Small factories sort and check small metal parts by hand, a dull job that is hard to staff. Our customers, who build automation for such shops, want a ready workcell: a six-axis collaborative robot arm on a wheeled cart. It finds loose steel links in a box, checks each one and lays it in a divided tray.

People work beside it without a fence, so it must notice contact, react to someone approaching the front, and hold its pose when power fails. A technician must be able to free a jammed joint by hand and exchange a joint's electronics. The controller, in its own cabinet, is supplied separately. This is a mid-priced product: cost matters, but not ahead of safety or working life.

| Need | Target or limit |
|---|---|
| Volume | 3,000 cells a year |
| Payload, reach | 5 kg at the tool face, 850 mm from the base axis |
| Joint speed | 180°/s |
| Repeatability | ±0.1 mm |
| Arm mass | at most 23 kg |
| Whole cell | at most 165 kg |
| Floor space, arm's sweep apart | at most 800 × 1,150 mm |
| Work surface | 800 mm high, level with existing benches |
| Stability | no foot lifts in an emergency stop, arm stretched out with 5 kg |
| Supply | 48 V DC |
| Surroundings | indoors, 5 to 40 °C; arm to IP54 |
| Safety | ISO 10218-1 |
| Tool face | ISO 9409-1-50-4-M6 |
| Arm's foot | four M8 on a 132 mm circle, two 8 mm pins 126 mm apart |
| Links | steel, 24 × 8 × 1.5 mm, with a 19 × 3 mm slot |
| Boxes in use | 325 × 212 × 62 mm for loose links; 325 × 224 × 42 mm for checked ones |

## Design

**What the stretched arm asks**

1. **Load case.** I make the links 425 and 392.2 mm long. The last two wrist offsets, 99.7 and 99.6 mm, can add up to 141 mm. So 5 kg hangs at most 958 mm from the shoulder: 49 N × 0.958 m = 47 N m. With the arm's and hand's own weight I estimate the following, still to be tested:

| Axis | Holding torque asked | Rated | Peak |
|---|---|---|---|
| Base | none when level | 120 N m | 150 |
| Shoulder | 119 | 120 | 150 |
| Elbow | 50 | 120 | 150 |
| Wrist 1 | 10 | 14 | 28 |
| Wrists 2, 3 | less than wrist 1 | 14 | 28 |

2. **Two joint sizes.** One size throughout would save parts. But a large gear and motor weigh 1.96 kg against 0.56 kg. Three large wrists would add 4.2 kg at 0.82 m or more, or 34 N m at the shoulder, which has only 1 to spare. Six different joints would lose the volume. So there are three large joints and three small.

**Torque without backlash**

3. **Gear.** One arcminute of play in a planetary gear moves the tool by 0.28 mm at 958 mm, which fails ±0.1 mm. I take strain wave gears of 101:1, 110 and 70 mm across. Their crossed roller bearings also carry the arm's bending.

4. **Motor.** Full joint speed is 30 rpm × 101 = 3,030 rpm. The large motor gives 1.65 N m × 101 × 0.72 = 120 N m. The small one gives 0.3 × 101 × 0.6 = 18 N m, so there the gear's 14 N m is the limit. A closed, uncooled motor gives some 15 to 25 kN m per m³ of rotor. Rotors of 64 × 23 and 39 × 11 mm ask 22 and 23.

5. **Brake.** A spring-applied face brake needs a coil that overcomes its whole clamping force. Here the friction washers stay clamped, by 140 N in a large joint. The coil only lifts a pin against 2 N. When power fails, the pin drops into a star wheel, which slips between the washers: 2 × 0.35 to 0.45 × 140 N × 16 mm × 101 gives about 160 to 205 N m at the joint. That is above the drive's peak. The small brake slips at 33 to 43 N m. A knob under the cap lifts the pin by hand.

6. **Sensing and stopping.** An encoder on the motor and an absolute one on the output show both speed and true position. Two controllers on each board compare them and the phase currents. Either can remove torque and drop the pin. A three-spoked force sensor behind the tool face feels contact.

**Wires through, camera cable outside**

7. Supply and bus wires run through hollow shafts, in tubes of 17 and 9 mm bore. Each length that crosses a joint is at least 177 mm between ties, to spread a full turn of twist. The camera's 15 mm plug cannot pass the small bore, so its cable runs outside and is held on every link.

**Joining and sealing the links**

8. **Large joints** meet on toothed flanges under two clamp halves with two M4 screws. A ring of axial bolts would be out of reach once the joint is closed. One square tooth sets the orientation.

9. **Wrists and forearm** use spigots with radial M3 screws, eight or twelve. Rubber bands cover all these connections; gaskets seal the caps.

10. **Tubes** of 6061-T6 are 86 × 4 and 75 × 2.5 mm. At the brake's 205 N m the upper one sees 11 MPa where it is bored for its end (205,000 / 18,400 mm³), or some 33 beside its dowel's hole, against a fatigue strength of 97, so stiffness governs. Its 24 mm bonded lap carries 205,000 / (π × 39.4² × 24) = 1.8 MPa, backed by a dowel.

**Picking a flat, slotted link**

11. The metal round the slot is only 2.5 mm wide, too little for a suction cup, and fingers cannot get between flat links. I use a 13 mm electromagnet on a slim rod, under a camera with a ring light. A 0.3 mm non-magnetic disc on its poles helps the link let go. An optical sensor on the table checks each link.

**A cart that stays on its feet**

12. **Floor.** The 125 kg cart, equipment and hand resist sideways tipping with 125 × 9.81 × 0.31 = 380 N m. The stretched arm and load take about 50, leaving 330 against a 205 N m stop. The 15 mm steel floor weighs 67 kg. In aluminium it would be 44 kg lighter and cost 135 N m, which leaves too little.

13. **Under the arm.** Hollow planks alone would carry the arm's moment on thin walls. Four M6 bolts pass through them into two 12 × 80 mm steel beams. Slots every 45 mm take the equipment, and a laser scanner on the front right post watches for people.

**How the pieces are made**

- Housings, elbow and foot: gravity die-cast A356-T6, with only their seats and connections cut on the housings and elbow. Milling from solid would turn most of the metal into chips.
- End shields: die-cast A380, drafted, then bored.
- Clamp halves: forged C45, 30,000 a year, grooved in pairs.
- Caps: moulded PC-ABS, parted on the slanted rim. Bands: moulded NBR.
- Star wheels: blanked from soft C75S strip, then hardened flat and tempered.
- Cover plates: blanked.
- Shafts, output flanges, hubs and tube ends: turned.
- Cart: sawn aluminium profiles, cut sheet and plate. These need little tooling and suit changes of layout.
- Bought: gears, motors, bearings, solenoids, encoders, camera, optical sensor, scanner, light, converter, castors and boxes.

**Assembly and service**

1. Bond the stator into each housing; add the rotor with its brake, then end shield, gear, output flange and cable tube.
2. Set the motor encoder to a gauge, fit the board, set the output encoder's ring over it, then fit the cover plate.
3. Bolt the converter to the floor, build the cart on it with the arm's plate, mount the equipment, then bolt down the foot.
4. Build the arm upward, threading the wires and seating the band as each connection closes.
5. Fit gaskets and caps, then hand and outside cable; calibrate.

For service, a cap comes off with three or four screws and exposes the brake knob and cover plate; the board lies under that plate and the output encoder's ring. These come off only once the plug is taken from the wires through the shaft; the ring is then set anew and the joint calibrated.

**Check against the brief**

- Volume: the processes suit 3,000 a year; not costed.
- Reach: met by the arm itself, missed in this cell. At full stretch with the tool pointing down, the flange reaches √(916.9² + 133.3²) = 927 mm. This cell's safety limits keep the elbow bent by at least 71°, which holds the flange under 850 mm. At table height they allow about 695 mm; the tray's farthest inside corner lies at 660. For 850 mm the shoulder's and elbow's limits must open; that means giving the camera cable wider loops.
- Payload: to be tested. The shoulder has 1 N m in hand on an estimate, so its load must be worked out from weighed parts; above 120 the large motor must grow.
- Speed and repeatability: to be tested.
- Arm mass: met on the weight estimate, 20.6 of 23 kg. Cell: met likewise, 145.6 of 165 kg.
- Floor space: met, 686 × 1,012 mm with the scanner, of 800 × 1,150.
- Work surface: met, 800 mm.
- Stability: positive on estimate for the shoulder's stop; the base's, which pushes sideways 0.98 m above the floor, must still be added. To be tested.
- 48 V supply: met. Camera, amplifier with its sensor, stack light and scanner take 12 + 5 + 5 + 12 = 34 W at 24 V, and the start button its signal. A 60 W converter on the cart's floor makes this from 48 V and feeds the controller's 24 V terminals, where their cables end. It is fed from ahead of the stop button's contactor, or each stop would also switch off scanner and stack light.
- Tool face and foot pattern: met, with M6 on a 50 mm and M8 on a 132 mm circle, and foot pins 126 mm apart.
- Links and boxes: both boxes fit. Magnet grip and release are to be tested.
- Temperature, IP54 and ISO 10218-1: to be tested.
- Pose without power: the shoulder's brake holds 158 N m or more against 119 asked, but only once the star meets its pin. Until then each joint can sink 90° / 101 = 0.9°: 15 mm at the tool from the shoulder, and some 25 mm with elbow and wrist 1; the customers must say whether that will do.
- Contact and approach: the arm's contact forces away from the table, and the scanner's field for its stopping distance, have still to be worked out and tested.
- Working life: not shown. The hours of gears, bearings and cables must be worked out for the cell's cycle.

**Weak spots; I accept only the second**

- The large star wheel is stressed to an estimated 1,080 MPa when the pin stops it at full speed. Plain hard strip yields at 1,300, only 1.2 times that, so the star is of C75S, hardened to yield at 1,500 or more: 1.4 times. It keeps the arm from falling on someone when power fails, so repeated full-speed stops must still prove it, and the small brake's pin at 1,060 MPa; a stouter star would only hit the pin harder.
- The elbow is free for only about ±160°, as the wrist then meets the shoulder.
- Near full travel the camera cable bends far tighter than a long life allows. The cell's limits keep its cycle away from there, but cost reach, so this stays open until the loops are wider.
- Within those limits the tool can still touch the table; only the program keeps it off. A hand could be crushed there. So while the magnet is less than 170 mm above the table (62 mm of box and a fist), safety-rated limits in the controller hold the tool to 50 mm/s and its push to 50 N. With 20 kg acting at the tool, the geared rotors included, and 75 N/mm for a hand, I estimate a squeeze of 50 + √(50² + 75,000 × 20 × 0.05²) = 129 N, against ISO/TS 15066's 140 N. Force and pressure must still be measured there, and the limits lowered if they exceed its figures for a hand. This slows picking: the three strokes down and up alone take 2 × 428 / 50 = 17 s a link.

People stand beside the arm, so the star wheel's stops and the squeeze at the table must be tested before its release. The reach can be finished meanwhile: the length and path of the camera cable's wider loops, clear of the stack light, have still to be worked out, and the model that follows doesn't have them.

design.py (build123d, millimetres) builds the pieces and their assembly, and ends with product, the parts list, where each made piece names the folder of its shop programs. Its other words: bodies: what moves as one, the first standing still; joins: how the copies of a body hold; joints: a tree, each at 0 in the pose drawn; stops: copies that meet at the end of a range; couples: gears, screws, belts and cables; order: each copy with the way it comes from, and how far; show: about six seconds of the product at work; yearly: how many are made in a year; spec: the ratings, loads, sizes and flows of such a product; drives: what moves each axis; tools: tool points with their payload; harnesses: wires and cables with their ends, holds and runs, cut to length; tolerances: datums, sizes and fits that matter, by piece. Part 1 of 4:

FILE: design.py
"""Six-axis collaborative arm, 5 kg at 850 mm, with a magnet hand, on a bin-picking cart."""

import math
from functools import cache
from types import SimpleNamespace

from build123d import *


# ---------------------------------------------------------------- axes and pose
SHOULDER_HEIGHT, UPPER_ARM, FOREARM = 162.5, 425, 392.2
SHOULDER_OFFSET, ELBOW_OFFSET = 137.8, 131.2
WRIST_1_OFFSET, WRIST_2_OFFSET, FLANGE_OFFSET = 133.3, 99.7, 99.6
POSE = {"base": 24, "shoulder": -127, "elbow": 131, "wrist 1": -94, "wrist 2": -90, "wrist 3": 24}
TRAVEL, SPEED, RATIO = 360, 180, 101
ELBOW_TRAVEL = 160  # its module turns 360 like the others, but beyond this the wrist folds onto the shoulder
# This cell's safety limits, from POSE, which both channels of each joint hold: they keep the arm off the stack light, and the cable's bends wide
CELL_LIMITS = {"base": (-60, 40), "shoulder": (-20, 75), "elbow": (-60, 25), "wrist 1": (-55, 30), "wrist 2": (-30, 30), "wrist 3": (-120, 120)}

# ---------------------------------------------------------------- standard parts
PITCH = {2.5: 0.45, 3: 0.5, 4: 0.7, 5: 0.8, 6: 1, 8: 1.25, 12: 1.75, 16: 1.5}
CLEAR = {3: 3.4, 4: 4.5, 5: 5.5, 6: 6.6, 8: 8.5, 12: 13}
HEAD = {3: 5.5, 4: 7, 5: 8.5, 6: 10, 8: 13}
KEY = {3: 2.5, 4: 3, 5: 4, 6: 5, 8: 6}
BUTTON = {3: (5.7, 1.65), 4: (7.6, 2.2), 5: (9.5, 2.75), 6: (10.5, 3.3)}
SUNK_HEAD = 2.24  # ISO 10642: head diameter over thread diameter
LEAD = 0.5  # lead-in chamfers
SLIP, BOND, PRESS = 0.02, 0.05, 0.015  # a side: play of a pilot, glue line, interference
BEARING_FIT, PUSH_FIT = 0.006, 0.01  # a side: k5 on the shaft, N7 in the housing; play of what must run true and come off by hand
SET_SCREW = (2.5, 4)  # in the encoders' hubs
SEAL_FIT, SEAL_LIP = 0.15, (1.5, 0.35)  # rubber: oversize a side; a lip's length, and how far it is pressed back
PIN_POSITION, PILOT_POSITION = 0.02, 0.025  # the zones in which the tool flange's reamed holes and the adapter's turned pilot lie
STOCK = 1.5  # machining stock on the castings

# ---------------------------------------------------------------- joint modules
# A module's origin is where its axis (z, toward the cap) crosses the axis of its side port (x).
RIM_SLANT, CAP_GAP = 20, 0.85
GASKET, GASKET_SEAT, FELT = 3, 2, 1.2  # closed-cell foam, free and squeezed; the felt sits in a gap of 1
CAP_WALL, CAP_BEAD, CAP_FLOOR, CAP_WELL = 2.2, (1, 4, 2), 2, 6.8  # the bead: proud, high, and its round
CAP_ROWS = ((0, 1), (0.22, 0.99), (0.44, 0.978), (0.62, 0.96), (0.76, 0.926), (0.88, 0.86), (0.96, 0.76), (1, 0.66))  # share of height, share of radius
CAP_SCREW = 5  # long
AIR_GAP, ROTOR_HUB, ROTOR_WEB, SHAFT_COLLAR = 0.5, 2, 3, 3.5  # the collar parts the rotor's hub from the brake's spring
WASHER, WASHER_PLAY, SHAFT_FLAT = 1, 0.1, 1  # two flats on the shaft drive both friction washers
STAR, STAR_ARMS, STAR_TIP, PIN_STROKE, PIN_LIFT = 1, 4, 2.5, 2, 0.6  # the lift is the drawn-back pin's gap over the star
STAR_ROOM = 1.5  # between the motor and the star, for the dropped pin's tip
PIN_KNOB, PIN_STEM = (6, 3, 11), (3, 2)  # across, high, and its top over the cover plate; across in the upper guide and above it
ARMATURE, PIN_GUIDE, PIN_RELIEF, NOSE_PITCH = 6, 1.5, 0.4, 0.75  # lengths in the solenoid, the pin's room to flex, and the nose's thread
COIL_OHMS = 64
WAVE_SPRING, BEARING_PRELOAD, BRAKE_PRELOAD, WAVES = 1, 0.6, 1.2, 4
SHAFT_SEAL, SNAP_RING, SNAP_GROOVE = 5, 2, 0.6  # widths, and the groove's depth
SHIELD, SHIELD_PILOT, SHIELD_LIP, EAR, POST_PAD = 4, 2, 1.5, 8, 1
BOARD, COVER, MIDDLE_POST, READER = 1.6, 1.5, 10, (4, 3.4, 1)
BOARD_PIN, BOARD_PIN_OUT, BOARD_PIN_ANGLE, BOARD_PILLAR = (2.5, 8), 2.5, 35, (7, 5.8, 0.5)  # two dowels on pillars of the shield (across at foot and top, gap to the board)
READER_GAP, HUB_SETTING, GUIDE_CLIP = 0.75, 0.5, (0.6, 0.4, 1.3)  # the hub's room each way as the gap is set; the guide bearing's ring: thick, groove's depth, wide
CODE_DISC, NONIUS_GAP, NONIUS_DISC, NONIUS_HUB = 0.5, 1.4, 2, 6.5
POST_ANGLES = (45, 135, 225, 315)
LEADS_ASIDE = 9.5  # a small motor's leads pass beside a cap post
COVER_TRIM = 0.7  # a small cover plate is drawn in where the cap's deep side leans over it


def module(**sizes):
    """A joint module's sizes, with the levels of its stack worked out from the gear up to the cap."""
    s = SimpleNamespace(**sizes)
    s.branch_r = s.r - 0.4
    s.end = s.band / 2 - s.out
    s.gear_seat = s.ring_face + s.gear_length
    s.gear_face = s.gear_seat - s.gear_rim
    s.dish = s.ring_face - s.screw - 1
    s.deck = s.gear_seat + s.wall
    s.shaft_r, s.bearing_r, s.bearing_w = s.bearing[0] / 2, s.bearing[1] / 2, s.bearing[2]
    s.tube_r = s.guide[0] / 2
    s.tube_bore_r = s.tube_r - 1.5
    s.journal_r = s.shaft_r - 0.5
    s.wave = s.ring_face + 3
    s.stack_0 = s.deck + 1 + s.winding
    s.stack_1 = s.stack_0 + s.stack
    s.hub_top = s.stack_0 - 2.5
    s.front = s.hub_top - s.bearing_w
    s.seal = s.front - s.clip_w - SHAFT_SEAL
    s.star = s.stack_1 + STAR_ROOM + (s.winding if s.star_r[1] > s.winding_r else 0)  # the large star turns inside the end winding, the small one over it
    s.collar = s.star - WASHER - WAVE_SPRING
    s.rotor_seat = s.collar - SHAFT_COLLAR
    s.clip = s.star + STAR + WASHER
    s.rear = s.clip + s.clip_w + 1.5
    s.sleeve_top = s.rear + SHIELD_PILOT - LEAD
    s.shield_top = s.sleeve_top + SHIELD
    s.post_seat = s.shield_top + POST_PAD
    s.lip = s.rear + s.bearing_w + WAVE_SPRING
    s.code_seat = s.lip + SHIELD_LIP + 0.5
    s.hub_foot = s.code_seat + HUB_SETTING
    s.shaft_top = s.hub_foot + 4
    s.guide_seat = s.shaft_top + HUB_SETTING
    s.guide_top = s.guide_seat + s.guide[2]
    s.board = s.shaft_top + 7
    s.code_top = s.board - READER[2] - READER_GAP
    s.pillar_top = s.board - BOARD_PILLAR[2]
    s.nonius = s.board + BOARD + NONIUS_GAP
    s.cover = s.board + BOARD + MIDDLE_POST
    s.cap_boss = s.cover + COVER + s.top_post
    s.tube_foot, s.tube_top = s.dish + 2, s.nonius + NONIUS_HUB
    return s


# The output encoders' readers take poles of 1.28, and stand 1.8 inside the master track: 64 pairs at r 26.1 in a large joint, 32 at r 13 in a small one.
LARGE = module(
    name="Large", r=58, out=69.8, side=68, band=13, top=68, rim=37, blend=7, post_r=47, cap_screws=(47, 4),
    wall=4, port_wall=9, hub_r=22, sleeve_r=46, pillar_r=41.5, pocket_r=5.5, top_post=8,
    gear_r=55, ring_face=-60, gear_length=34, gear_rim=22, brim=3, gear_circle=51, screws=12, screw=4, gear_screw=30, flange_screw=12,  # size 25 gear
    ring_r=43, ring_circle=36, roller=4, flex_r=32, wave_w=11, o_ring=(88, 1.5),
    bearing=(25, 37, 7), guide=(20, 27, 4), eye_r=15, seat_r=14, collar_r=18, clip_w=1.5, clip_r=13.3, brake_strip=0.4, bearing_strip=0.8,
    stator_r=42.5, gap_r=32.5, stack=23, winding=5, winding_r=34.5, rotor_rim=5,
    code_r=(15.5, 22), nonius_r=(24.3, 28), pole_pairs=64, nonius_side=-1,
    star_r=(19, 33), star_arm=9, star_blend=5, pin_at=31, pin=4.5, armature=8, nose=8, coil=(16, 15), pin_spring=2,
    board_r=51, board_flat=42, sockets={"axis": (0, -36), "side": (35, -9), "motor": (-35.5, 0), "brake": (-14, 36)}, plug=(21, 13),
    ties={"axis": (0, -17, 90), "side": (35, 12, 90)})  # place and heading of the wires on the cover plate
SMALL = module(
    name="Small", r=38.5, out=53.4, side=46.3, band=8, top=54, rim=25, blend=7, post_r=30.5, cap_screws=(29.5, 3),
    wall=3.2, port_wall=3.2, hub_r=16, sleeve_r=30, pillar_r=24, pocket_r=6, top_post=6,
    gear_r=35, ring_face=-47, gear_length=23.5, gear_rim=14, brim=2, gear_circle=32, screws=8, screw=3, gear_screw=20, flange_screw=10,  # size 14 gear
    ring_r=26, ring_circle=22, roller=2.5, flex_r=18, wave_w=7, o_ring=(54, 1),
    bearing=(17, 26, 5), guide=(12, 18, 4), eye_r=10.5, seat_r=10, collar_r=13.5, clip_w=1.2, clip_r=9.5, brake_strip=0.2, bearing_strip=0.4,
    stator_r=27.5, gap_r=20, stack=11, winding=4, winding_r=21, rotor_rim=3.5,
    code_r=(11, 15.5), nonius_r=(11.2, 15), pole_pairs=32, nonius_side=1,
    star_r=(14, 24), star_arm=6, star_blend=3, pin_at=22.5, pin=3, armature=6, nose=6, coil=(12, 13), pin_spring=1,
    board_r=34.2, board_flat=26, sockets={"axis": (0, -26), "side": (20.5, -10), "motor": (-22, 0), "brake": (-10.5, 24)}, plug=(15, 9),
    ties={"axis": (0, -11.5, 90), "side": (20.5, 6, 90)})
LONG_NECK = WRIST_1_OFFSET - SHOULDER_OFFSET + ELBOW_OFFSET - SMALL.out
TIE_SLOT, TIE_SLOT_PITCH = (4, 2), 6.5  # two slots for each tie of the wires

# Toothed flanges and their clamp
FLANGE_BORE_R, FLANGE_NECK_R, FLANGE_R, FLANGE_TIP, FLANGE_CONE = 40, 43.5, 47, 2.6, 30
GROOVED_BORE_R, NECK_FILLET = 36, 1  # a cast flange has the thicker neck
TEETH, TOOTH_APEX, TOOTH_TIP, TOOTH_LAND = 16, 2, 1.5, 0.15  # flanks at 45 degrees
KEY_TOOTH, KEY_SLOT, KEY_CHAMFER = (6, 4), (6.3, 4.5), 3  # wide and high: out of its slot, the square tooth holds the rims further apart than the clamp's mouth
CLAMP_BORE_R, CLAMP_WIDTH, CLAMP_GAP, CLAMP_SCREW_AT, CLAMP_SEAT, CLAMP_THREAD, CLAMP_POCKET = 44.2, 12, 1, 51.5, 9, 12, 8
BAND_WALL = 1.5

# Screwed ports: a spigot and radial countersunk screws under the band
WRIST_PORT = SimpleNamespace(r=SMALL.r, bore_r=33, inner_r=25.6, band=SMALL.band, depth=4.1, screw=3, screws=8, level=0)
ELBOW_PORT = SimpleNamespace(r=45, bore_r=39, inner_r=32, band=10.5, depth=16, screw=3, screws=12, level=-1.25)
PORT_GAP, PORT_SINK = 0.25, 0.25
PORT_PIN, PORT_PIN_AT, KEYWAY = (3, 6), -1.5, (3.1, 2.5)  # a pin in the port's wall clocks the spigot by its keyway

# ---------------------------------------------------------------- links
FOOT_R, FOOT_SKIRT, FOOT_CIRCLE_R, FOOT_PIN_AT, FOOT_PIN, FOOT_PIN_DEPTH, FOOT_SLOT = 74.5, 16, 66, 63, 8, 10, 2
FOOT_RECESS, FOOT_RECESS_R, FOOT_SEAT, FOOT_COUNTERBORE = 18, 7.5, 10, 14
FOOT_ROOM, FOOT_SOCKET = (54, 49, 78), (67, 32, 26)  # radius below and above, height; face, height, spot face
FOOT_LUG, FOOT_TIE = (18, 6), (37, 23)  # a lug behind the socket, wide and thick; where on its top the leads are tied down
FOOT_HEIGHT = SHOULDER_HEIGHT - LARGE.out
UPPER_R, UPPER_WALL, UPPER_COLLAR, UPPER_FLARE = 43, 4, 11.5, 32
FORE_R, FORE_WALL, FORE_COLLAR, FORE_FLARE, WRIST_COLLAR, WRIST_FLARE = 37.5, 2.5, 9, 31, 5.5, 14
FLARE_BLEND, FLARE_RUNOUT, COLLAR_BLEND, FOOT_BLEND = 12, 5, 2, 25  # each flare runs out into its tube before the seam
TUBE_LAP, LAP_SKIM = 24, 0.4  # bonded length, and what is bored out of the drawn tube there
UPPER_PIN, FORE_PIN = (4, 8, 180), (3, 6, 90)  # a flush dowel clocks each lap and backs up its bond: across, long, angle
ELBOW_WAIST, ELBOW_DOME, ELBOW_SIDE, ELBOW_BLEND = -92, 88, 66, 8
UPPER_TUBE = UPPER_ARM - 2 * (LARGE.side + UPPER_FLARE)
FORE_TUBE = FOREARM - ELBOW_SIDE - FORE_FLARE - SMALL.side - WRIST_FLARE

# Tool flange to ISO 9409-1-50-4-M6; levels from the crossing of the last two axes
TOOL_R, TOOL_END, TOOL_ROOM_R, TOOL_WEB, TOOL_EYE_R, TOOL_SOCKET = 38, -93, 31, (-82, -78), 15, -73.5
ISO_PILOT_R, ISO_CIRCLE_R, ISO_RECESS, ISO_PIN, ISO_PIN_DEPTH = 31.5, 25, (31.5, 6.2), 6, 6.5
SENSOR_R, SENSOR_RING_R, SENSOR_HUB_R, SENSOR_W, SPOKE, SENSOR_PILOT_R = 33, 23.5, 14, 6, 4, 4
SENSOR_CIRCLE_R, HUB_CIRCLE_R, SPOKE_ANGLES, HUB_ANGLES = 27.5, 9, (30, 150, 270), (90, 210, 330)
HUB_PIN, HUB_PIN_R, FLANGE_SEAL = 3, 10.5, 3
TOOL_BOARD_R, TOOL_POST_R, GAUGE_SOCKET, GAUGE_SLOT, IO_SOCKET = 29, 19.5, (-23.5, 0), (-12.5, 0), (0, -8.5)
ARM_SOCKET, TOOL_TIE = (20, 3), (4, 3, 0)
SENSOR_FACE = TOOL_WEB[0] - SENSOR_W

# ---------------------------------------------------------------- hand; levels from the flange's face
ADAPTER, HAND_PLATE, CAMERA, CAMERA_SCREWS = 12, (108, 90, 5), (100, 90, 42), (84, 42)
CAMERA_LID, SEAM = 5, 0.6  # the cover that carries the camera's socket
CAMERA_PIN, CAMERA_PIN_AT, CAMERA_SLOT, CAMERA_THREAD = (3, 8), 37, 1, 8  # each face of the camera takes two dowels, in a hole and a slot
CLIP_SCREWS, CLIP_TURN, CLIP_TAB, CLIP_SCREW = (72, 62), 35, 1.5, (4, 6, 9.4, 0.8)  # the clips lead the cable round the flange; their screws' span, thread, length and flange
LIGHT_R, LIGHT_W, LIGHT_ROUND, LIGHT_POST, LIGHT_POSTS = 46, 6, 2, 10, (35, 66)  # the light hangs on four stand-offs
LIGHT_EYE_R = 25
ROD_R, ROD_LENGTH, ROD_BORE, MAGNET = 4.5, 118, 3.3, (13, 16)  # levels from the camera's face
ROD_TOP, ROD_THREAD, ROD_SCREW = -6, 8, (4, 5)
MAGNET_SHIM = (11, 0.3)  # across and thick
ROD_BAR, ROD_BAR_SCREWS, ROD_PIN_AT = (68, 20, 5), 36, 28  # the rod's holder on the camera's face
ROD_BOSS = (9, -21)
LEAD_GROOVE, LEAD_EYE, LENS_AT, LENS = (5, 3.5), 7.5, (0, -17), 12
SPLITTER, SPLITTER_SCREWS, SPLITTER_SOCKETS = (44, 14, 14), 36, 14  # behind the camera
SPLITTER_Y = CAMERA[1] / 2 + 3 + SPLITTER[1] / 2
CAMERA_FOOT = -ADAPTER - HAND_PLATE[2] - CAMERA[2]
CAMERA_SOCKET, SENSOR_SOCKET, PLUG_THREAD = (0, 15), (14, 22), 5  # across and up the right-hand face; M12 x 1 to IEC 61076-2-101
CABLE, WRAPPED, TIE_MOUNT, CLIP_EYE = 5.5, 7, 4.5, (-10, 13)
TIE_FOOT, WRIST_TIE_FOOT, WRIST_TIE_TURN = 19, 13, 75  # on the wrists the cable crosses the barrels aslant

# Cable holders: a saddle on a strap, and a stalk whose ball a nut locks; levels from the root of the saddle's vee
SADDLE, SADDLE_VEE, SADDLE_BAR, SADDLE_SLOT, SADDLE_TOE = (36, 22, 7), 10, 1.5, (20, 2), (7, 2.5)
HOLDER_NUT, HOLDER_NECK, HOLDER_FLUTES, HOLDER_BALL, HOLDER_STALK = (25, 19), 16, 12, (12, 15), (7, 35)  # across, and level or length
CRADLE, CLAMP_EYE = (36, 8, 4), (11, 20)  # the head's bar; its eye, across and long
# A strap that must pass a side branch, so many degrees from its saddle, runs square for `flat` degrees and then dips along the link
STRAPS = {name: SimpleNamespace(radius=radius, width=width, branch=branch, flat=flat, dip=dip) for name, radius, width, branch, flat, dip in (
    ("Upper arm", UPPER_R, 18, 90, 0, 0), ("Forearm", FORE_R, 10, 90, 0, 0), ("Wrist 1", SMALL.r, 4, 110, 18, -34), ("Wrist 3", SMALL.r, 4, 160, 0, 30))}
STRAP_IN = 12  # from a tube's end to the middle of its strap

# ---------------------------------------------------------------- cart
TABLE = 800  # height
CART_X, CART_FRONT, CART_WIDTH, CART_DEPTH = 10, -615, 670, 900
CART_Y = CART_FRONT + CART_DEPTH / 2
POST, POST_ROUND, PROFILE_WALL, CORNER_CAP = 50, 22, 3, 6
RAIL_HEIGHT, RAIL_LIP, RAIL_EDGE, EDGE_SLOT = 67, 18, 14, 13
SLOT_MOUTH, SLOT_LIP, SLOT_WIDTH, SLOT_DEPTH, SLOT_PITCH = 8.2, 3, 16, 10, 45
PLANK, PLANKS, FIRST_SLOT = (CART_WIDTH - 2 * RAIL_EDGE - 8, 4 * SLOT_PITCH, 20), 4, -540
PLANK_SCREW_X = CART_WIDTH / 2 - 35
GUARD_X, GUARD_LENGTH, GUARD_R, GUARD_FOOT, GUARD_SCREW_PITCH = -80, 380, 30, (32, 4), 160  # the camera's cable glides over it, behind the last plank
CASTOR, FLOOR, PANEL, PANEL_INSET, PANEL_SCREW_IN = 100, 15, 1.5, 3, 20  # the steel floor keeps the feet down in a brake stop
POST_LENGTH, CASTOR_STEM = TABLE - CORNER_CAP - CASTOR - FLOOR, 35
PANEL_HEIGHT = TABLE - RAIL_HEIGHT - 2 - CASTOR
PANEL_SCREW_Z = -RAIL_HEIGHT - 11
BRACKET, BRACKET_WIDTH, BRACKET_WALL, BRACKET_HOLE = 28, 23, 4, 15
HANDLE_SPAN, HANDLE_HEIGHT, HANDLE_ROD, HANDLE_BEND, HANDLE_AT, HANDLE_IN = 120, 48, 10, 18, 178, 33
ARM_PLATE, ARM_PLATE_SCREWS, ARM_PLATE_SINK = (200, 210, 20), (170, 4 * SLOT_PITCH), 8
BEAM, BEAM_THREAD, BEAM_SCREW_PITCH = (CART_WIDTH - 24, 80, 12), 15, 11  # two steel beams under the arm
FLOOR_THREAD, POST_THREAD, HANDLE_THREAD, HANDLE_ACCESS, SCREW_PAD = 10, 24, 10, 10, 8
BIN, BIN_X, TRAY, TRAY_X, BIN_RIM = (212, 325, 62), -210, (224, 325, 42), 208, 7
FIXTURE, FIXTURE_Y, FIXTURE_BOLTS, FIXTURE_LEGS, PILLAR, PART_SENSOR = (140, 56, 6), -315, 124, (80, 30), (13, 20), (98, 46, 30)
STACK_AT, STACK_R, STACK_LEVELS = (238, 135), 29, (34, 132, 178, 217, 254, 294, 349)
CABLE_WAYS, CABLE_SLOT, CABLE_SLOT_Y = (60, 135, 160, STACK_AT[0] - 30), (440, 40), CART_DEPTH / 2 - POST - 15
CONVERTER, CONVERTER_AT, CONVERTER_CABLES = (130, 80, 50), (-90, 285), (20, 35)  # on the floor, from the cart's middle; its cables leave so far aside and so high
BUTTON_BOX, BUTTON_BOX_AT, AMPLIFIER, AMPLIFIER_AT = (64, 68, 46), (238, 45), (140, 132, 28), (222, -135)
BUTTON_LID, BUTTON_GLAND, GLAND_LENGTH = 14, (18, 22), 20
AMPLIFIER_DECK, AMPLIFIER_STRAP = (56, 2), (30, 2)  # the lower rear of its top: deep, and the step; the strap over its middle: wide, thick
AMPLIFIER_WINDOWS, AMPLIFIER_WINDOW, AMPLIFIER_KEY, AMPLIFIER_INSET = {"Short": (-36, 20), "Long": (42, 32)}, 10, 7, 1.5  # the windows' places and lengths
AMPLIFIER_ROW, AMPLIFIER_KEYS, CHANNELS_AT, CHANNEL_PITCH, CHANNELS = -24, (-58, -50, -21, 63), (42, 50), 11, 5
SCANNER, SCANNER_TOP, SCANNER_PLATE, SCANNER_BLEND = (106, 108, 96), -42, 4, 3
SCANNER_ROWS = ((8, 3), (1, 1), (0, 0), (1, 0), (3, 1), (7, 5))  # at even steps from its top down: how far the sides and the nose are drawn in
SCANNER_CROWN, SCANNER_NOSE = 72, (90, 16)  # the flat top's depth; the front's width and its rounds
SCANNER_SLOPE, SCANNER_CHEEK, SCANNER_PANEL = 40, 56, (79, 68, 38, 1.5)  # the display's fall; the depth at which the sides turn in; the display: wide above and below, long, thick
SCANNER_KEYS = (28, 11)  # from the display's middle, and their pitch
LINK_PLATE, LINK_LAYERS, HANDFUL = (24, 8, 1.5), 7, 57


# ================================================================ sketches and cutters that many pieces share
UP = (Align.CENTER, Align.CENTER, Align.MIN)
DOWN = (Align.CENTER, Align.CENTER, Align.MAX)
FLIP = Rot(180, 0, 0)


def polar(radius, angle):
    return radius * math.cos(math.radians(angle)), radius * math.sin(math.radians(angle))


def circle_of(radius, count, start=None):
    """Evenly spaced points; the first lies half a step from +x unless start is given."""
    return [polar(radius, (180 / count if start is None else start) + k * 360 / count) for k in range(count)]


def corners(length, width):
    return [(i * length / 2, j * width / 2) for i, j in ((1, 1), (-1, 1), (-1, -1), (1, -1))]


def section(points, blend_level=None, blend=2):
    """A half section of (radius, height) points, to be revolved about z. A third number blends that corner; so may all corners at one level be."""
    with BuildSketch(Plane.XZ) as sketch:
        Polygon(*(p[:2] for p in points), align=None)
        for r, z, radius in (p for p in points if len(p) == 3):
            fillet(sketch.vertices().sort_by_distance((r, z))[0], radius)
        if blend_level is not None:
            fillet([v for v in sketch.vertices() if abs(v.Y - blend_level) < 0.01], blend)
    return sketch.sketch


def blended(plane, *points):
    """An outline on a plane; a third number blends that corner."""
    with BuildSketch(plane) as sketch:
        Polygon(*(p[:2] for p in points), align=None)
        for x, y, radius in (p for p in points if len(p) == 3):
            fillet(sketch.vertices().sort_by_distance((x, y))[0], radius)
    return sketch.sketch


def both_sides(*points):
    return [*points, *((-x, *rest) for x, *rest in reversed(points))]


def ring(inner, outer, low, high, edge=0.3):
    """The half section of a ring or disc with broken edges."""
    if not edge:
        return [(inner, low), (outer, low), (outer, high), (inner, high)]
    outside = [(outer - edge, low), (outer, low + edge), (outer, high - edge), (outer - edge, high)]
    return outside + ([(inner + edge, high), (inner, high - edge), (inner, low + edge), (inner + edge, low)] if inner else [(0, high), (0, low)])


def to_axis(points):
    return [(0, points[0][1]), *points, (0, points[-1][1])]


def turned(points):
    with BuildPart() as part:
        revolve(section(points), Axis.Z)
    return part.part


def tap_drill(d):
    return round(d - PITCH[d] + 0.01, 1)


def drill_depth(d, depth):
    return depth + 3 * PITCH[d]


@cache
def tapped(d, depth):
    """A blind tapped hole from z = 0 downward."""
    core, end = tap_drill(d) / 2, drill_depth(d, depth)
    return turned([(0, 0), (d / 2, 0), (d / 2, -depth), (core, -depth), (core, -end), (0, -end - 0.36 * core)])


@cache
def reamed(d, depth):
    """A blind pin hole from z = 0 upward."""
    core = d / 2 - 0.1
    return turned([(0, 0), (d / 2, 0), (d / 2, depth), (core, depth), (core, depth + 1), (0, depth + 1 + 0.36 * core)])


@cache
def countersunk(d, depth):
    """A clearance hole for a countersunk head whose top lies at z = 0."""
    head, hole = SUNK_HEAD * d / 2, CLEAR[d] / 2
    return turned(to_axis([(head + 1.3, 1.3), (hole, hole - head), (hole, -depth)]))


def at_height(points, z):
    return [Pos(x, y, z) for x, y in points]


def outward(radius, z, angle=0):
    """A place on a cylinder about z; its own z points outward."""
    return Rot(0, 0, angle) * Pos(radius, 0, z) * Rot(0, 90, 0)


def radial(p, radius, plane=0):
    """The places of a port's screws."""
    return [outward(radius, plane + p.level, (k + 0.5) * 360 / p.screws) for k in range(p.screws)]


def tie_slots(*ties):
    with BuildSketch() as sketch:
        with Locations(*(Pos(x, y) * Rot(0, 0, heading) for x, y, heading in ties)), GridLocations(0, TIE_SLOT_PITCH, 1, 2):
            RectangleRounded(*TIE_SLOT, 0.6)
    return sketch.sketch


def side_port(side):
    """A side port's own frame: z points out of it, x toward the cap."""
    return Pos(side, 0, 0) * Rot(0, 90, 0) * Rot(0, 0, 180)


def rim_plane(height, slope=math.tan(math.radians(RIM_SLANT))):
    return Plane(origin=(0, 0, height), x_dir=(1, 0, slope), z_dir=(-slope, 0, 1))


# ================================================================ connections between modules
def cone_level(radius):
    """How far the back of a toothed flange lies from the mating plane."""
    return FLANGE_TIP + (FLANGE_R - radius) * math.tan(math.radians(FLANGE_CONE))


def flange_rim(plane, way):
    """The rim of a toothed flange from its face to its neck; the metal lies on the side `way` of the mating plane."""
    return [(FLANGE_R, plane + way * TOOTH_LAND), (FLANGE_R, plane + way * FLANGE_TIP), (FLANGE_NECK_R, plane + way * cone_level(FLANGE_NECK_R))]


def necked(points):
    """A half section whose corners on a toothed flange's neck are filleted."""
    return section([(*p, NECK_FILLET) if p[0] == FLANGE_NECK_R else p for p in points])


@cache
def tooth_bars(height, key):
    """Radial bars of the teeth's section, pointing down from the mating plane; the square one on +x sets the orientation."""
    half, start = TOOTH_APEX, GROOVED_BORE_R - 1
    tip = [(half - height, -height), (height - half, -height)] if half > height else [(0, -height)]
    with BuildPart() as part:
        for k in range(TEETH):
            with BuildSketch(Plane.YZ.rotated((0, 0, k * 360 / TEETH)).offset(start)):
                if k:
                    Polygon((-half - LEAD, LEAD), (half + LEAD, LEAD), *tip, align=None)
                else:
                    with Locations((0, (LEAD - key[1]) / 2)):
                        Rectangle(key[0], key[1] + LEAD)
            extrude(amount=FLANGE_R + 1 - start)
    return part.part


def key_tip(plane):
    """The square tooth's outer corner is turned off to clear the clamp."""
    return [(FLANGE_R - KEY_CHAMFER, plane - KEY_TOOTH[1]), (FLANGE_R, plane - KEY_TOOTH[1] + KEY_CHAMFER)]


@cache
def teeth():
    with BuildPart() as part:
        add(tooth_bars(TOOTH_TIP, KEY_TOOTH))
        revolve(section([(FLANGE_BORE_R, 1), (FLANGE_BORE_R, -KEY_TOOTH[1]), *key_tip(0), (FLANGE_R, 1)]), Axis.Z, mode=Mode.INTERSECT)
    return part.part


def port_seat(p):
    """The outside of a screwed port, from its mouth to the band's shoulder; z = 0 is the middle of the band."""
    seat, mouth = p.r - BAND_WALL, p.band / 2 - PORT_GAP
    return [(seat, mouth), (seat, -p.band / 2), (p.r + 3, -p.band / 2)]


def port_bore(p):
    mouth = p.band / 2 - PORT_GAP
    return [(p.bore_r + LEAD, mouth), (p.bore_r, mouth - LEAD), (p.bore_r, -p.depth), (p.bore_r - 2.5, -p.depth)]


def spigot(p, plane):
    """The nose of a spigot that points down into a screwed port."""
    r, nose = p.bore_r - SLIP, plane - p.depth
    return [(r - LEAD, nose), (r, nose + LEAD)]


def screw_top(p):
    return p.r - BAND_WALL - PORT_SINK


def pin_hole(pin):
    """A dowel's press seat in a wall, from outside."""
    d, length = pin[:2]
    return turned(ring(0, d / 2 - PRESS, -length - 0.5, 0.5, 0))


def keyway(p):
    """Open to the spigot's nose, on +x."""
    width, depth = KEYWAY
    with BuildPart() as part:
        with BuildSketch(Plane.YZ.offset(p.bore_r - depth)):
            with Locations((0, PORT_PIN_AT + LEAD - p.depth / 2)):
                SlotCenterToCenter(p.depth, width, rotation=90)
        extrude(amount=depth)
    return part.part


def screwed_port(p):
    """What is machined off a casting to make a screwed port that opens toward +z."""
    with BuildPart() as part:
        revolve(section([*port_seat(p), (p.r + 3, 30), (0, 30), (0, -p.depth), *reversed(port_bore(p))]), Axis.Z)
        with Locations(*radial(p, screw_top(p))):
            add(countersunk(p.screw, 6))
        with Locations(outward(screw_top(p), PORT_PIN_AT)):
            add(pin_hole(PORT_PIN))
    return part.part


def grooved_bore():
    return [(GROOVED_BORE_R, -TOOTH_LAND), (GROOVED_BORE_R, -6), (GROOVED_BORE_R - 2, -8)]


@cache
def grooved_port():
    """What is machined off a casting to make the grooved half of a clamped connection that opens toward +z."""
    shoulder, beyond = -LARGE.band / 2, LARGE.r + 3
    with BuildPart() as part:
        revolve(necked([*flange_rim(0, -1), (FLANGE_NECK_R, shoulder), (beyond, shoulder), (beyond, 30), (0, 30), (0, -8), *reversed(grooved_bore())]), Axis.Z)
        add(tooth_bars(TOOTH_APEX, KEY_SLOT))
    return part.part


def clamp_groove():
    root = FLANGE_R + 0.5
    return [(CLAMP_BORE_R, cone_level(CLAMP_BORE_R)), (root, cone_level(root)), (root, -cone_level(root)), (CLAMP_BORE_R, -cone_level(CLAMP_BORE_R))]


def clamp_forging():
    outer, half = LARGE.r - BAND_WALL, CLAMP_WIDTH / 2
    with BuildPart() as part:
        with BuildSketch():
            Circle(outer)
            Circle(CLAMP_BORE_R, mode=Mode.SUBTRACT)
            with Locations((0, CLAMP_GAP / 2 - STOCK)):
                Rectangle(3 * outer, 2 * outer, align=(Align.CENTER, Align.MAX), mode=Mode.SUBTRACT)
        extrude(amount=half, taper=5)
        mirror(about=Plane.XY)
    return part.part


def make_clamp_half():
    """One end takes a screw's head, the other the thread of its mate's screw."""
    outer = LARGE.r - BAND_WALL
    with BuildPart() as part:
        add(clamp_forging())
        revolve(section(to_axis(clamp_groove())), Axis.Z, mode=Mode.SUBTRACT)
        split(bisect_by=Plane.ZX.offset(CLAMP_GAP / 2), keep=Keep.TOP)
        with Locations(Pos(CLAMP_SCREW_AT, CLAMP_SEAT, 0) * Rot(-90, 0, 0)):
            Cylinder(CLEAR[4] / 2, outer, mode=Mode.SUBTRACT)
            Cylinder(CLAMP_POCKET / 2, outer, align=UP, mode=Mode.SUBTRACT)
            Box(10, CLAMP_POCKET, outer, align=(Align.MIN, Align.CENTER, Align.MIN), mode=Mode.SUBTRACT)
        with Locations(Pos(-CLAMP_SCREW_AT, CLAMP_GAP / 2, 0) * Rot(90, 0, 0)):
            add(tapped(4, CLAMP_THREAD), mode=Mode.SUBTRACT)
    return part.part


def band(radius, width):
    """A greased lip at each edge presses on the shoulder beside it; at a joint the housing's end face runs on that lip."""
    bore, (lip, pressed) = radius - BAND_WALL - SEAL_FIT, SEAL_LIP
    edge = [(radius, width / 2 + pressed - lip), (bore + 0.8, width / 2 + pressed), (bore, width / 2 + pressed)]
    return turned([*edge, *((r, -z) for r, z in reversed(edge))])


def make_large_band():
    return band(LARGE.r, LARGE.band)


def make_small_band():
    return band(WRIST_PORT.r, WRIST_PORT.band)


def make_elbow_band():
    return band(ELBOW_PORT.r, ELBOW_PORT.band)


# ================================================================ housings and caps
def tee(s, side):
    """The skin of a housing: barrel and side branch, blended, before their ends are cut."""
    with BuildPart() as part:
        Cylinder(s.r, 2 * s.out + 30, rotation=(0, 0, 180))
        with Locations(Plane.YZ):
            Cylinder(s.branch_r, side + 25, rotation=(0, 0, 90), align=UP)
        fillet(part.edges().filter_by(GeomType.BSPLINE), s.blend)
    return part.part


def gear_thread(s):
    return s.gear_screw - (s.gear_seat - s.gear_face) + 2 * PITCH[s.screw]


def housing_room(s, side):
    """The cored inside: gear room, bulkhead with its hub, stator sleeve, ribs and the way to the side port."""
    inner, far, sleeve_top, pad = s.r - s.wall, s.out + 15, s.sleeve_top + STOCK, s.ring_r - 2
    eye, throat = s.bearing_r - STOCK, (GROOVED_BORE_R if s is LARGE else WRIST_PORT.bore_r) - STOCK
    shoulder = side - s.band / 2
    with BuildPart() as branch:
        with Locations(Plane.YZ):
            Cylinder(s.branch_r - s.wall, shoulder - s.port_wall, align=UP)
            Cylinder(throat, side, align=UP)
        split(bisect_by=Plane.XY.offset(s.gear_seat - s.wall), keep=Keep.TOP)
        with Locations((0, 0, s.deck + 2.5)):  # the gear room's wall
            Cylinder(s.gear_r + s.wall, far, align=DOWN, mode=Mode.SUBTRACT)
        with Locations(Plane.YZ.offset(shoulder - 2)):
            Cylinder(throat, side + 27 - shoulder, align=UP)
        Cylinder(s.sleeve_r + 1, 2 * far, mode=Mode.SUBTRACT)
    with BuildPart() as part:
        revolve(section(to_axis([
            (s.gear_r - STOCK, -far), (s.gear_r - STOCK, s.gear_seat - STOCK), (pad, s.gear_seat - STOCK), (pad, s.gear_seat),
            (s.hub_r, s.gear_seat), (s.hub_r, s.seal - STOCK), (eye, s.seal - STOCK), (eye, s.hub_top), (s.hub_r, s.hub_top),
            (s.hub_r, s.deck), (s.stator_r - STOCK, s.deck), (s.stator_r - STOCK, sleeve_top), (s.sleeve_r, sleeve_top), (s.sleeve_r, s.deck),
            (inner, s.deck), (inner, far)]), s.deck), Axis.Z)
        add(branch.part)
        rib = inner + 1 - s.stator_r
        with Locations((0, 0, s.gear_seat)):
            with PolarLocations(s.stator_r + rib / 2, s.screws, 180 / s.screws):
                Box(rib, 2 * s.screw + 1, drill_depth(s.screw, gear_thread(s)) + 3, align=UP, mode=Mode.SUBTRACT)
            with PolarLocations(s.stator_r + rib / 2, len(POST_ANGLES), POST_ANGLES[0]):
                Box(rib, EAR, sleeve_top - s.gear_seat, align=UP, mode=Mode.SUBTRACT)
            if s is LARGE:
                with Locations(*(Rot(0, 0, angle) * Pos(inner, 0, 0) for angle in (105, 165, 195, 255))):
                    Box(2 * s.wall, s.wall, s.sleeve_top - 1 - s.gear_seat, align=UP, mode=Mode.SUBTRACT)
        with Locations((-s.stator_r, 0, s.stack_1 - 1)):  # window for the motor's leads
            Box(12, 10, s.rim, align=UP)
    return part.part


def gear_bore(s):
    """Pilot and seat of the gear unit, from the output end inward."""
    return [(s.gear_r + LEAD, s.end), (s.gear_r, s.end + LEAD), (s.gear_r, s.gear_seat), (s.ring_r - 2.2, s.gear_seat)]


def hub_bore(s):
    """The hub reaches into the flexspline. One through bore takes seal and front bearing, and is cut in the same chucking as the gear's pilot."""
    bore = s.bearing_r - BEARING_FIT
    return [(s.hub_r + 1, s.seal), (bore + LEAD, s.seal), (bore, s.seal + LEAD), (bore, s.hub_top - LEAD), (bore + 2 * LEAD, s.hub_top + LEAD)]


def snap_groove(s):
    """Radius, lower and upper flank."""
    return s.bearing_r + SNAP_GROOVE, s.front - s.clip_w, s.front + 0.1


def motor_bore(s):
    """Seats of the end shield and the stator, from the cap's end inward."""
    reach = s.r - s.wall - 0.4
    return [(reach, s.sleeve_top + STOCK + 1), (reach, s.sleeve_top), (s.stator_r + LEAD, s.sleeve_top), (s.stator_r, s.sleeve_top - LEAD), (s.stator_r, s.stack_0)]


def housing(s, side):
    with BuildPart() as part:
        add(tee(s, side))
        split(bisect_by=Plane.XY.offset(s.end), keep=Keep.TOP)
        split(bisect_by=rim_plane(s.rim), keep=Keep.BOTTOM)
        with Locations(side_port(side)):
            add(grooved_port() if s is LARGE else screwed_port(WRIST_PORT), mode=Mode.SUBTRACT)
        add(housing_room(s, side), mode=Mode.SUBTRACT)
        revolve(section(to_axis([*gear_bore(s), *hub_bore(s)])), Axis.Z, mode=Mode.SUBTRACT)
        revolve(section(ring(0, *snap_groove(s), 0)), Axis.Z, mode=Mode.SUBTRACT)
        revolve(section(to_axis(motor_bore(s))), Axis.Z, mode=Mode.SUBTRACT)
        with Locations(*(place * FLIP for place in at_height(circle_of(s.gear_circle, s.screws), s.gear_seat))):
            add(tapped(s.screw, gear_thread(s)), mode=Mode.SUBTRACT)
        with Locations(*at_height(post_points(s), s.sleeve_top)):
            add(tapped(3, 7.5), mode=Mode.SUBTRACT)
    return part.part


def make_large_housing():
    return housing(LARGE, LARGE.side)


def make_small_housing():
    return housing(SMALL, SMALL.side)


def make_long_housing():
    return housing(SMALL, LONG_NECK)


def post_points(s):
    return [polar(s.post_r, angle) for angle in POST_ANGLES]


def cap_points(s):
    return circle_of(*s.cap_screws)


def slanted_disc(radius, height, share=1):
    """A section that is round seen along the axis, slanted by that share of the rim's slope."""
    slope = share * math.tan(math.radians(RIM_SLANT))
    with BuildSketch(rim_plane(height, slope)) as sketch:
        Ellipse(radius * math.hypot(1, slope), radius)
    return sketch.sketch


def crown(radius, rim, top):
    with BuildPart() as part:
        loft([slanted_disc(radius * wide, rim + (top - rim) * high, 1 - high) for high, wide in CAP_ROWS])
    return part.part


def over_rim(s, gap):
    return s.rim + gap / math.cos(math.radians(RIM_SLANT))


def cap_outside(s):
    rim, (bead, bead_height, bead_round) = over_rim(s, CAP_GAP), CAP_BEAD
    with BuildPart() as part:
        loft([slanted_disc(s.r + bead, rim), slanted_disc(s.r + bead - 0.1, rim + bead_height)])
        fillet(part.faces().sort_by(Axis.Z)[-1].edges(), bead_round)
        add(crown(s.r, rim + 1, s.top))
        with Locations(*at_height(cap_points(s), s.cap_boss + CAP_FLOOR)):
            Cone(CAP_WELL / 2, CAP_WELL / 2 + 0.6, 15, align=UP, mode=Mode.SUBTRACT)
            Cylinder(CLEAR[3] / 2, CAP_FLOOR, align=DOWN, mode=Mode.SUBTRACT)
    return part.part


def cap_room(s):
    with BuildPart() as part:
        add(crown(s.r - CAP_WALL, s.rim - 0.5, s.top - CAP_WALL))
        loft([slanted_disc(s.r + 0.05, s.rim), slanted_disc(s.r - 0.1, over_rim(s, GASKET_SEAT))])  # the gasket's rebate
        with Locations(*at_height(cap_points(s), s.cap_boss)):
            Cone(CAP_WELL / 2 + 1.3, CAP_WELL / 2 + 2.2, 15, align=UP, mode=Mode.SUBTRACT)
    return part.part


def cap(s):
    with BuildPart() as part:
        add(cap_outside(s))
        add(cap_room(s), mode=Mode.SUBTRACT)
    return part.part


def make_large_cap():
    return cap(LARGE)


def make_small_cap():
    return cap(SMALL)


def gasket(s):
    stretch = 1 / math.cos(math.radians(RIM_SLANT))
    with BuildPart() as part:
        with BuildSketch():
            for radius, mode in ((s.r - 0.2, Mode.ADD), (s.r - 3.3, Mode.SUBTRACT)):
                Ellipse(radius * stretch, radius, mode=mode)
        extrude(amount=GASKET)
    return part.part


def make_large_gasket():
    return gasket(LARGE)


def make_small_gasket():
    return gasket(SMALL)


# ================================================================ made pieces inside a module
WRIST_OUTPUT = Pos(0, 0, -SMALL.out) * Rot(0, 0, 180)  # the frame of the port that a small output flange stands in


def flange_hub(s):
    """The output flange's pilot in the circular spline, and the face that it is screwed on by."""
    pilot, top = s.flex_r - SLIP, s.ring_face + 2
    return [(pilot - LEAD, top), (pilot, top - LEAD), (pilot, s.ring_face), (FLANGE_NECK_R if s is LARGE else s.ring_r + 2.5, s.ring_face)]


def flange_socket(s):
    """The cable tube's seat."""
    seat, top = s.tube_r + BOND, s.ring_face + 2
    return [(seat + LEAD, top), (seat, top - LEAD), (seat, s.tube_foot), (s.tube_bore_r, s.tube_foot)]


def flange_dish(s):
    """The recess for the screws' heads, and the bell mouth that the wires leave by."""
    r, mouth = (FLANGE_BORE_R, TOOTH_LAND - s.out) if s is LARGE else (WRIST_PORT.inner_r, -s.out - WRIST_PORT.depth)
    return [(r, mouth), (r, s.dish), (s.tube_r, s.dish), (s.tube_bore_r, s.dish + 1.2)]


def flange_outside(s):
    if s is LARGE:
        return flange_rim(-s.out, 1)
    back = s.end - PORT_GAP
    return [*spigot(WRIST_PORT, -s.out), (WRIST_PORT.bore_r - SLIP, back), (flange_hub(s)[-1][0], back)]


def output_flange(s):
    with BuildPart() as part:
        revolve(section([*flange_outside(s), *reversed(flange_hub(s)), *flange_socket(s), *reversed(flange_dish(s))]), Axis.Z)
        with Locations(*at_height(circle_of(s.ring_circle, s.screws, 0), s.dish)):
            Cylinder(CLEAR[s.screw] / 2, 10, align=UP, mode=Mode.SUBTRACT)
        if s is LARGE:
            with Locations((0, 0, -s.out)):
                add(teeth())
        else:
            with Locations(*radial(WRIST_PORT, WRIST_PORT.inner_r - 1, -s.out)):
                Cylinder(WRIST_PORT.screw / 2, 10, align=UP, mode=Mode.SUBTRACT)
            with Locations(WRIST_OUTPUT):
                add(keyway(WRIST_PORT), mode=Mode.SUBTRACT)
    return part.part


def make_large_output_flange():
    return output_flange(LARGE)


def make_small_output_flange():
    return output_flange(SMALL)


def stepped(start, way, *steps):
    """The outline of a shaft from one end: (radius, level where it ends) for each seat, each with its lead-in."""
    points = []
    for radius, end in steps:
        points += [(radius - 0.3, start), (radius, start + way * 0.3), (radius, end)]
        start = end
    return points


def shaft_gear_end(s, stock=0.0):
    return stepped(s.wave, 1, (s.journal_r + stock, s.wave + s.wave_w), (s.shaft_r + BEARING_FIT + stock, s.hub_top), (s.seat_r, s.rotor_seat), (s.collar_r, s.collar - 1))

def shaft_brake_end(s, stock=0.0):
    return stepped(s.shaft_top, -1, (s.journal_r - PUSH_FIT + stock, s.code_seat), (s.shaft_r + BEARING_FIT + stock, s.rear), (s.seat_r, s.collar), (s.collar_r, s.collar - 0.5))


def shaft_bore(s):
    return 2 * s.tube_r + 1


def clip_groove(s):
    """DIN 471: radius, lower and upper flank."""
    return s.clip_r, s.clip - 0.1, s.clip + s.clip_w


def motor_shaft(s):
    root, low, high = clip_groove(s)
    with BuildPart() as part:
        revolve(section(to_axis([*shaft_gear_end(s), *reversed(shaft_brake_end(s))])), Axis.Z)
        Cylinder(shaft_bore(s) / 2, 4 * s.out, mode=Mode.SUBTRACT)
        revolve(section(ring(root, s.collar_r, low, high, 0)), Axis.Z, mode=Mode.SUBTRACT)
        with Locations((0, 0, s.collar)), PolarLocations(s.seat_r, 2):
            Box(2 * SHAFT_FLAT, 2 * s.seat_r, s.rear - s.collar, align=UP, mode=Mode.SUBTRACT)
    return part.part


def make_large_shaft():
    return motor_shaft(LARGE)


def make_small_shaft():
    return motor_shaft(SMALL)


def cable_tube_section(s):
    return ring(s.tube_bore_r, s.tube_r - PUSH_FIT, s.tube_foot, s.tube_top)


def cable_tube(s):
    """Its foot is bonded in the output flange, and cures while its top stands in the guide bearing."""
    return turned(cable_tube_section(s))


def make_large_cable_tube():
    return cable_tube(LARGE)


def make_small_cable_tube():
    return cable_tube(SMALL)


def guide_groove(s):
    """For the ring over the guide bearing: radius, lower and upper flank."""
    thick, depth, _ = GUIDE_CLIP
    return s.guide[1] / 2 + depth, s.guide_top, s.guide_top + thick + 0.1


def encoder_hub_top(s):
    """From the bore outward: the guide bearing's seat, then the code disc's pilot and face."""
    seat, pilot, top, face = s.guide[1] / 2 - BEARING_FIT, s.code_r[0] - SLIP, guide_groove(s)[2] + 0.6, s.code_top - CODE_DISC
    return [(s.journal_r, s.guide_seat), (seat, s.guide_seat), (seat, top - 0.3), (seat + 0.3, top), (pilot - 0.3, top), (pilot, top - 0.3), (pilot, face), (s.code_r[1], face)]


def encoder_hub_foot(s):
    """From the rim inward: the boss for the set screw, and the bore's lead-in."""
    boss, back = s.journal_r + SET_SCREW[1], s.code_top - CODE_DISC - 1.5
    return [(s.code_r[1], back), (boss, back), (boss, s.hub_foot), (s.journal_r + 0.3, s.hub_foot), (s.journal_r, s.hub_foot + 0.3)]


def hub_screw_place(s):
    return outward(s.journal_r - PUSH_FIT + SET_SCREW[1], s.hub_foot + 2.4, 180)


def encoder_hub(s):
    """Of steel like shaft and guide bearing, so that both fits hold when warm. It is drawn up against a gauge laid on the four posts,
    which sets the reader's gap whatever the stack below, and locked by its set screw."""
    with BuildPart() as part:
        revolve(section([*encoder_hub_top(s), *encoder_hub_foot(s)]), Axis.Z)
        revolve(section(ring(0, *guide_groove(s), 0)), Axis.Z, mode=Mode.SUBTRACT)
        with Locations(hub_screw_place(s)):
            Cylinder(SET_SCREW[0] / 2, 2 * SET_SCREW[1] + 1, mode=Mode.SUBTRACT)
    return part.part


def make_large_encoder_hub():
    return encoder_hub(LARGE)


def make_small_encoder_hub():
    return encoder_hub(SMALL)


def board_pin_points(s):
    return circle_of(s.pillar_r, 2, BOARD_PIN_ANGLE)


def board_pin_seat():
    """Across and deep."""
    return BOARD_PIN[0] - 2 * BEARING_FIT, BOARD_PIN[1] - BOARD_PIN_OUT - BOARD_PILLAR[2]


def nose_pocket(s):
    """Cast into the pilot, under the solenoid's thread."""
    return Pos(0, s.pin_at) * turned(to_axis([(s.pocket_r + 0.3, s.sleeve_top - SHIELD), (s.pocket_r, s.sleeve_top)]))


def shield_casting(s):
    """Plate, ears, hub and pillars, drafted upward from the parting; the underside and the posts' pads carry half a millimetre of stock."""
    low, lean, top = s.sleeve_top - LEAD, 0.15, s.lip + SHIELD_LIP
    pocket = nose_pocket(s)
    with BuildPart() as part:
        revolve(section([
            (s.bearing_r - 0.4, low - SHIELD_PILOT), (s.stator_r + 0.4, low - SHIELD_PILOT), (s.stator_r + 0.6, low), (s.sleeve_r, low),
            (s.sleeve_r - lean, s.shield_top), (s.hub_r, s.shield_top), (s.hub_r - 0.4, top), (s.eye_r + 0.3, top), (s.eye_r, s.lip - LEAD),
            (s.bearing_r - 1, s.lip - LEAD)]), Axis.Z)
        for angle in POST_ANGLES:
            with BuildSketch(Plane.XY.offset(low).rotated((0, 0, angle))):
                with Locations((s.post_r - 3, 0)):
                    SlotCenterToCenter(6, EAR)
            extrude(amount=s.shield_top - low, taper=2)
        with Locations(*at_height(post_points(s), s.shield_top)):
            Cone(EAR / 2 - 0.4, EAR / 2 - 0.5, POST_PAD + LEAD, align=UP)
        with Locations(*at_height(board_pin_points(s), s.shield_top)):
            Cone(BOARD_PILLAR[0] / 2, BOARD_PILLAR[1] / 2, s.pillar_top - s.shield_top, align=UP)
        add(pocket, mode=Mode.SUBTRACT)
    return part.part


def shield_pilot(s):
    pilot, face = s.stator_r - SLIP, s.sleeve_top - SHIELD_PILOT
    return [(pilot - LEAD, face), (pilot, face + LEAD), (pilot, s.sleeve_top), (s.post_r + 5, s.sleeve_top)]


def shield_bore(s):
    face = s.sleeve_top - SHIELD_PILOT
    return [(s.bearing_r + LEAD, face), (s.bearing_r, face + LEAD), (s.bearing_r, s.lip), (s.eye_r - 1, s.lip)]


def end_shield(s):
    below = s.sleeve_top - 2 * SHIELD
    with BuildPart() as part:
        add(shield_casting(s))
        revolve(section([*shield_pilot(s), (s.post_r + 5, below), (0, below), (0, s.lip), *reversed(shield_bore(s))]), Axis.Z, mode=Mode.SUBTRACT)
        with Locations(*at_height(post_points(s), s.post_seat)):
            Cylinder(EAR / 2, POST_PAD, align=UP, mode=Mode.SUBTRACT)
            Hole(CLEAR[3] / 2)
        with Locations(*(place * FLIP for place in at_height(board_pin_points(s), s.pillar_top))):
            add(reamed(*board_pin_seat()), mode=Mode.SUBTRACT)
        with Locations((0, s.pin_at, s.shield_top)):
            Hole(s.nose / 2)
    return part.part


def make_large_end_shield():
    return end_shield(LARGE)


def make_small_end_shield():
    return end_shield(SMALL)


def star_wheel(s):
    """The pin stops it dead, so it is light and springy. At 3030 rpm it carries 0.13 J large and 0.04 J small, which its arm and the pin take up
    by flexing: 1080 and 520 MPa in the hardened star, which yields at 1500, and 920 and 1060 MPa in the pin, which yields at 1500."""
    root, tip = s.star_r
    with BuildPart() as part:
        with BuildSketch() as plan:
            Circle(root)
            with PolarLocations(0, STAR_ARMS, 180 / STAR_ARMS):
                Polygon((root - 2.5, -s.star_arm / 2), (tip, -STAR_TIP / 2), (tip, STAR_TIP / 2), (root - 2.5, s.star_arm / 2), align=None)
            fillet(plan.vertices().sort_by_distance((0, 0, 0))[-2 * STAR_ARMS:], 0.6)
            fillet([v for v in plan.vertices() if math.hypot(v.X, v.Y) < root + 1 and abs(v.Y) > 1], s.star_blend)
            Circle(s.seat_r + WASHER_PLAY, mode=Mode.SUBTRACT)
        extrude(amount=STAR)
    return part.part


def make_large_star_wheel():
    return star_wheel(LARGE)


def make_small_star_wheel():
    return star_wheel(SMALL)


def drive_board(s):
    with BuildPart() as part:
        with BuildSketch():
            Circle(s.board_r)
            Rectangle(2 * s.board_flat, 3 * s.board_r, mode=Mode.INTERSECT)
            with Locations((0, s.pin_at + 12)):  # notch for the brake's plunger and leads
                SlotCenterToCenter(24, 7, rotation=90, mode=Mode.SUBTRACT)
            Circle(s.tube_r + 0.7, mode=Mode.SUBTRACT)
            with Locations(*post_points(s)):
                Circle(1.6, mode=Mode.SUBTRACT)
            hole, slot = board_pin_points(s)  # the dowels hold both readers on their tracks
            with Locations(hole):
                Circle(BOARD_PIN[0] / 2 + SLIP, mode=Mode.SUBTRACT)
            with Locations(slot):
                SlotCenterToCenter(0.6, BOARD_PIN[0] + 2 * SLIP, rotation=BOARD_PIN_ANGLE, mode=Mode.SUBTRACT)
        extrude(amount=BOARD)
    return part.part


def make_large_drive_board():
    return drive_board(LARGE)


def make_small_drive_board():
    return drive_board(SMALL)


def reader_point(s):
    """Under the board, over the motor disc's track, opposite the output's reader."""
    return 0, s.nonius_side * (2.2 - s.code_r[1])


def grommet_r(s):
    return s.tube_bore_r + 1


def cover_plate(s):
    long, wide = s.plug
    with BuildPart() as part:
        with BuildSketch():
            Circle(s.board_r + 0.3)
            x, y = s.sockets["axis"]
            with Locations((x, y + wide / 2 - 20)):
                RectangleRounded(long, 40, 2, mode=Mode.SUBTRACT)
            for name, way in (("side", 1), ("motor", -1)):
                x, y = s.sockets[name]
                aside = LEADS_ASIDE if s is SMALL and name == "motor" else 0
                with Locations((x + way * (20 - wide / 2), y + aside)):
                    RectangleRounded(40, wide if aside else long - 1.5, 2, mode=Mode.SUBTRACT)
                if aside:
                    with Locations((x + 0.6, y + 2)):
                        RectangleRounded(wide - 1.2, long + 2.5, 1, mode=Mode.SUBTRACT)
            x, y = s.sockets["brake"]
            with Locations((x / 2, s.pin_at + 16)):
                RectangleRounded(9 - x, 40, 2, mode=Mode.SUBTRACT)
            Circle(grommet_r(s), mode=Mode.SUBTRACT)
            with Locations(*post_points(s)):
                Circle(CLEAR[3] / 2, mode=Mode.SUBTRACT)
            if s is SMALL:
                with Locations((COVER_TRIM, 0)):
                    Circle(s.board_r + 0.3, mode=Mode.INTERSECT)
                with Locations(*cap_points(s)):
                    Circle(CLEAR[3] / 2, mode=Mode.SUBTRACT)
            with Locations((s.board_flat + 21.5, 0)):  # the side port's wires come up here
                Rectangle(40, 2 * s.board_r, mode=Mode.SUBTRACT)
            add(tie_slots(*s.ties.values()), mode=Mode.SUBTRACT)
        extrude(amount=COVER)
    return part.part


def make_large_cover_plate():
    return cover_plate(LARGE)


def make_small_cover_plate():
    return cover_plate(SMALL)


# ================================================================ bought pieces inside a module
def raceway(s, radius, way, play=0.0):
    """The vee of the crossed roller bearing in a ring whose face lies at that radius, from below upward."""
    middle, half = (s.gear_face + s.gear_seat - s.brim) / 2, s.roller + play
    mouth = half - abs(radius - s.ring_r)
    return [(radius, middle - mouth), (s.ring_r + way * half, middle), (radius, middle + mouth)]


def make_gear_outer_ring(s):
    bore, outer, top = s.ring_r + 0.3, s.gear_r - SLIP, s.gear_seat - s.brim
    with BuildPart() as part:
        revolve(section([(outer, top), (outer, s.gear_face), (bore, s.gear_face), *raceway(s, bore, 1, 0.06), (bore, top)]), Axis.Z)
        with Locations(*at_height(circle_of(s.gear_circle, s.screws), top)):
            Hole(CLEAR[s.screw] / 2)
    return part.part


def make_gear_rollers(s):
    return turned([*raceway(s, s.ring_r, 1), raceway(s, s.ring_r, -1)[1]])


def make_circular_spline(s):
    outer, top = s.ring_r - 0.3, s.gear_seat - s.brim - 1
    with BuildPart() as part:
        revolve(section([(s.flex_r, top), (s.flex_r, s.ring_face + LEAD), (s.flex_r + LEAD, s.ring_face), (outer, s.ring_face), *raceway(s, outer, -1), (outer, top)]), Axis.Z)
        with Locations(*at_height(circle_of(s.ring_circle, s.screws, 0), s.ring_face)):
            Cylinder(s.screw / 2, 2.5 * s.screw, align=UP, mode=Mode.SUBTRACT)
    return part.part


def make_flexspline(s):
    outer, cup, seat, (bore, cord) = s.gear_r - SLIP, s.flex_r - 0.1, s.gear_seat, s.o_ring
    groove = [(bore / 2 + 1.3 * cord, seat), (bore / 2 + 1.3 * cord, seat - 0.8 * cord), (bore / 2 - 0.1, seat - 0.8 * cord), (bore / 2 - 0.1, seat)]
    with BuildPart() as part:
        revolve(section([
            (cup - 0.6, s.wave), (cup, s.wave), (cup, seat - 1.7), (s.ring_r - 1, seat - 1.7), (s.ring_r - 1, seat - s.brim), (outer, seat - s.brim),
            (outer, seat - LEAD), (outer - LEAD, seat), *groove, (s.ring_r - 1, seat), (s.ring_r - 1.5, seat - 1.1), (cup - 0.6, seat - 1.1)]), Axis.Z)
        with Locations(*at_height(circle_of(s.gear_circle, s.screws), seat)):
            Hole(CLEAR[s.screw] / 2)
    return part.part


def make_wave_generator(s):
    return turned(ring(s.journal_r - PRESS, s.flex_r - 0.8, s.wave, s.wave + s.wave_w, 0.15))


def make_stator(s):
    """Bonded in: the warm housing would outgrow a shrink fit."""
    inner, outer, back = s.winding_r, s.stator_r - 2, s.stator_r - BOND
    low, high = s.stack_0 - s.winding, s.stack_1 + s.winding
    with BuildPart() as part:
        revolve(section(ring(s.gap_r, back, s.stack_0, s.stack_1)), Axis.Z)
        revolve(section(ring(inner, outer, low, high, 1)), Axis.Z)
        with Locations((0, 0, s.stack_0)), PolarLocations(s.gap_r, 18):  # slot mouths
            Box(3, 1.5, s.stack, align=UP, mode=Mode.SUBTRACT)
    return part.part
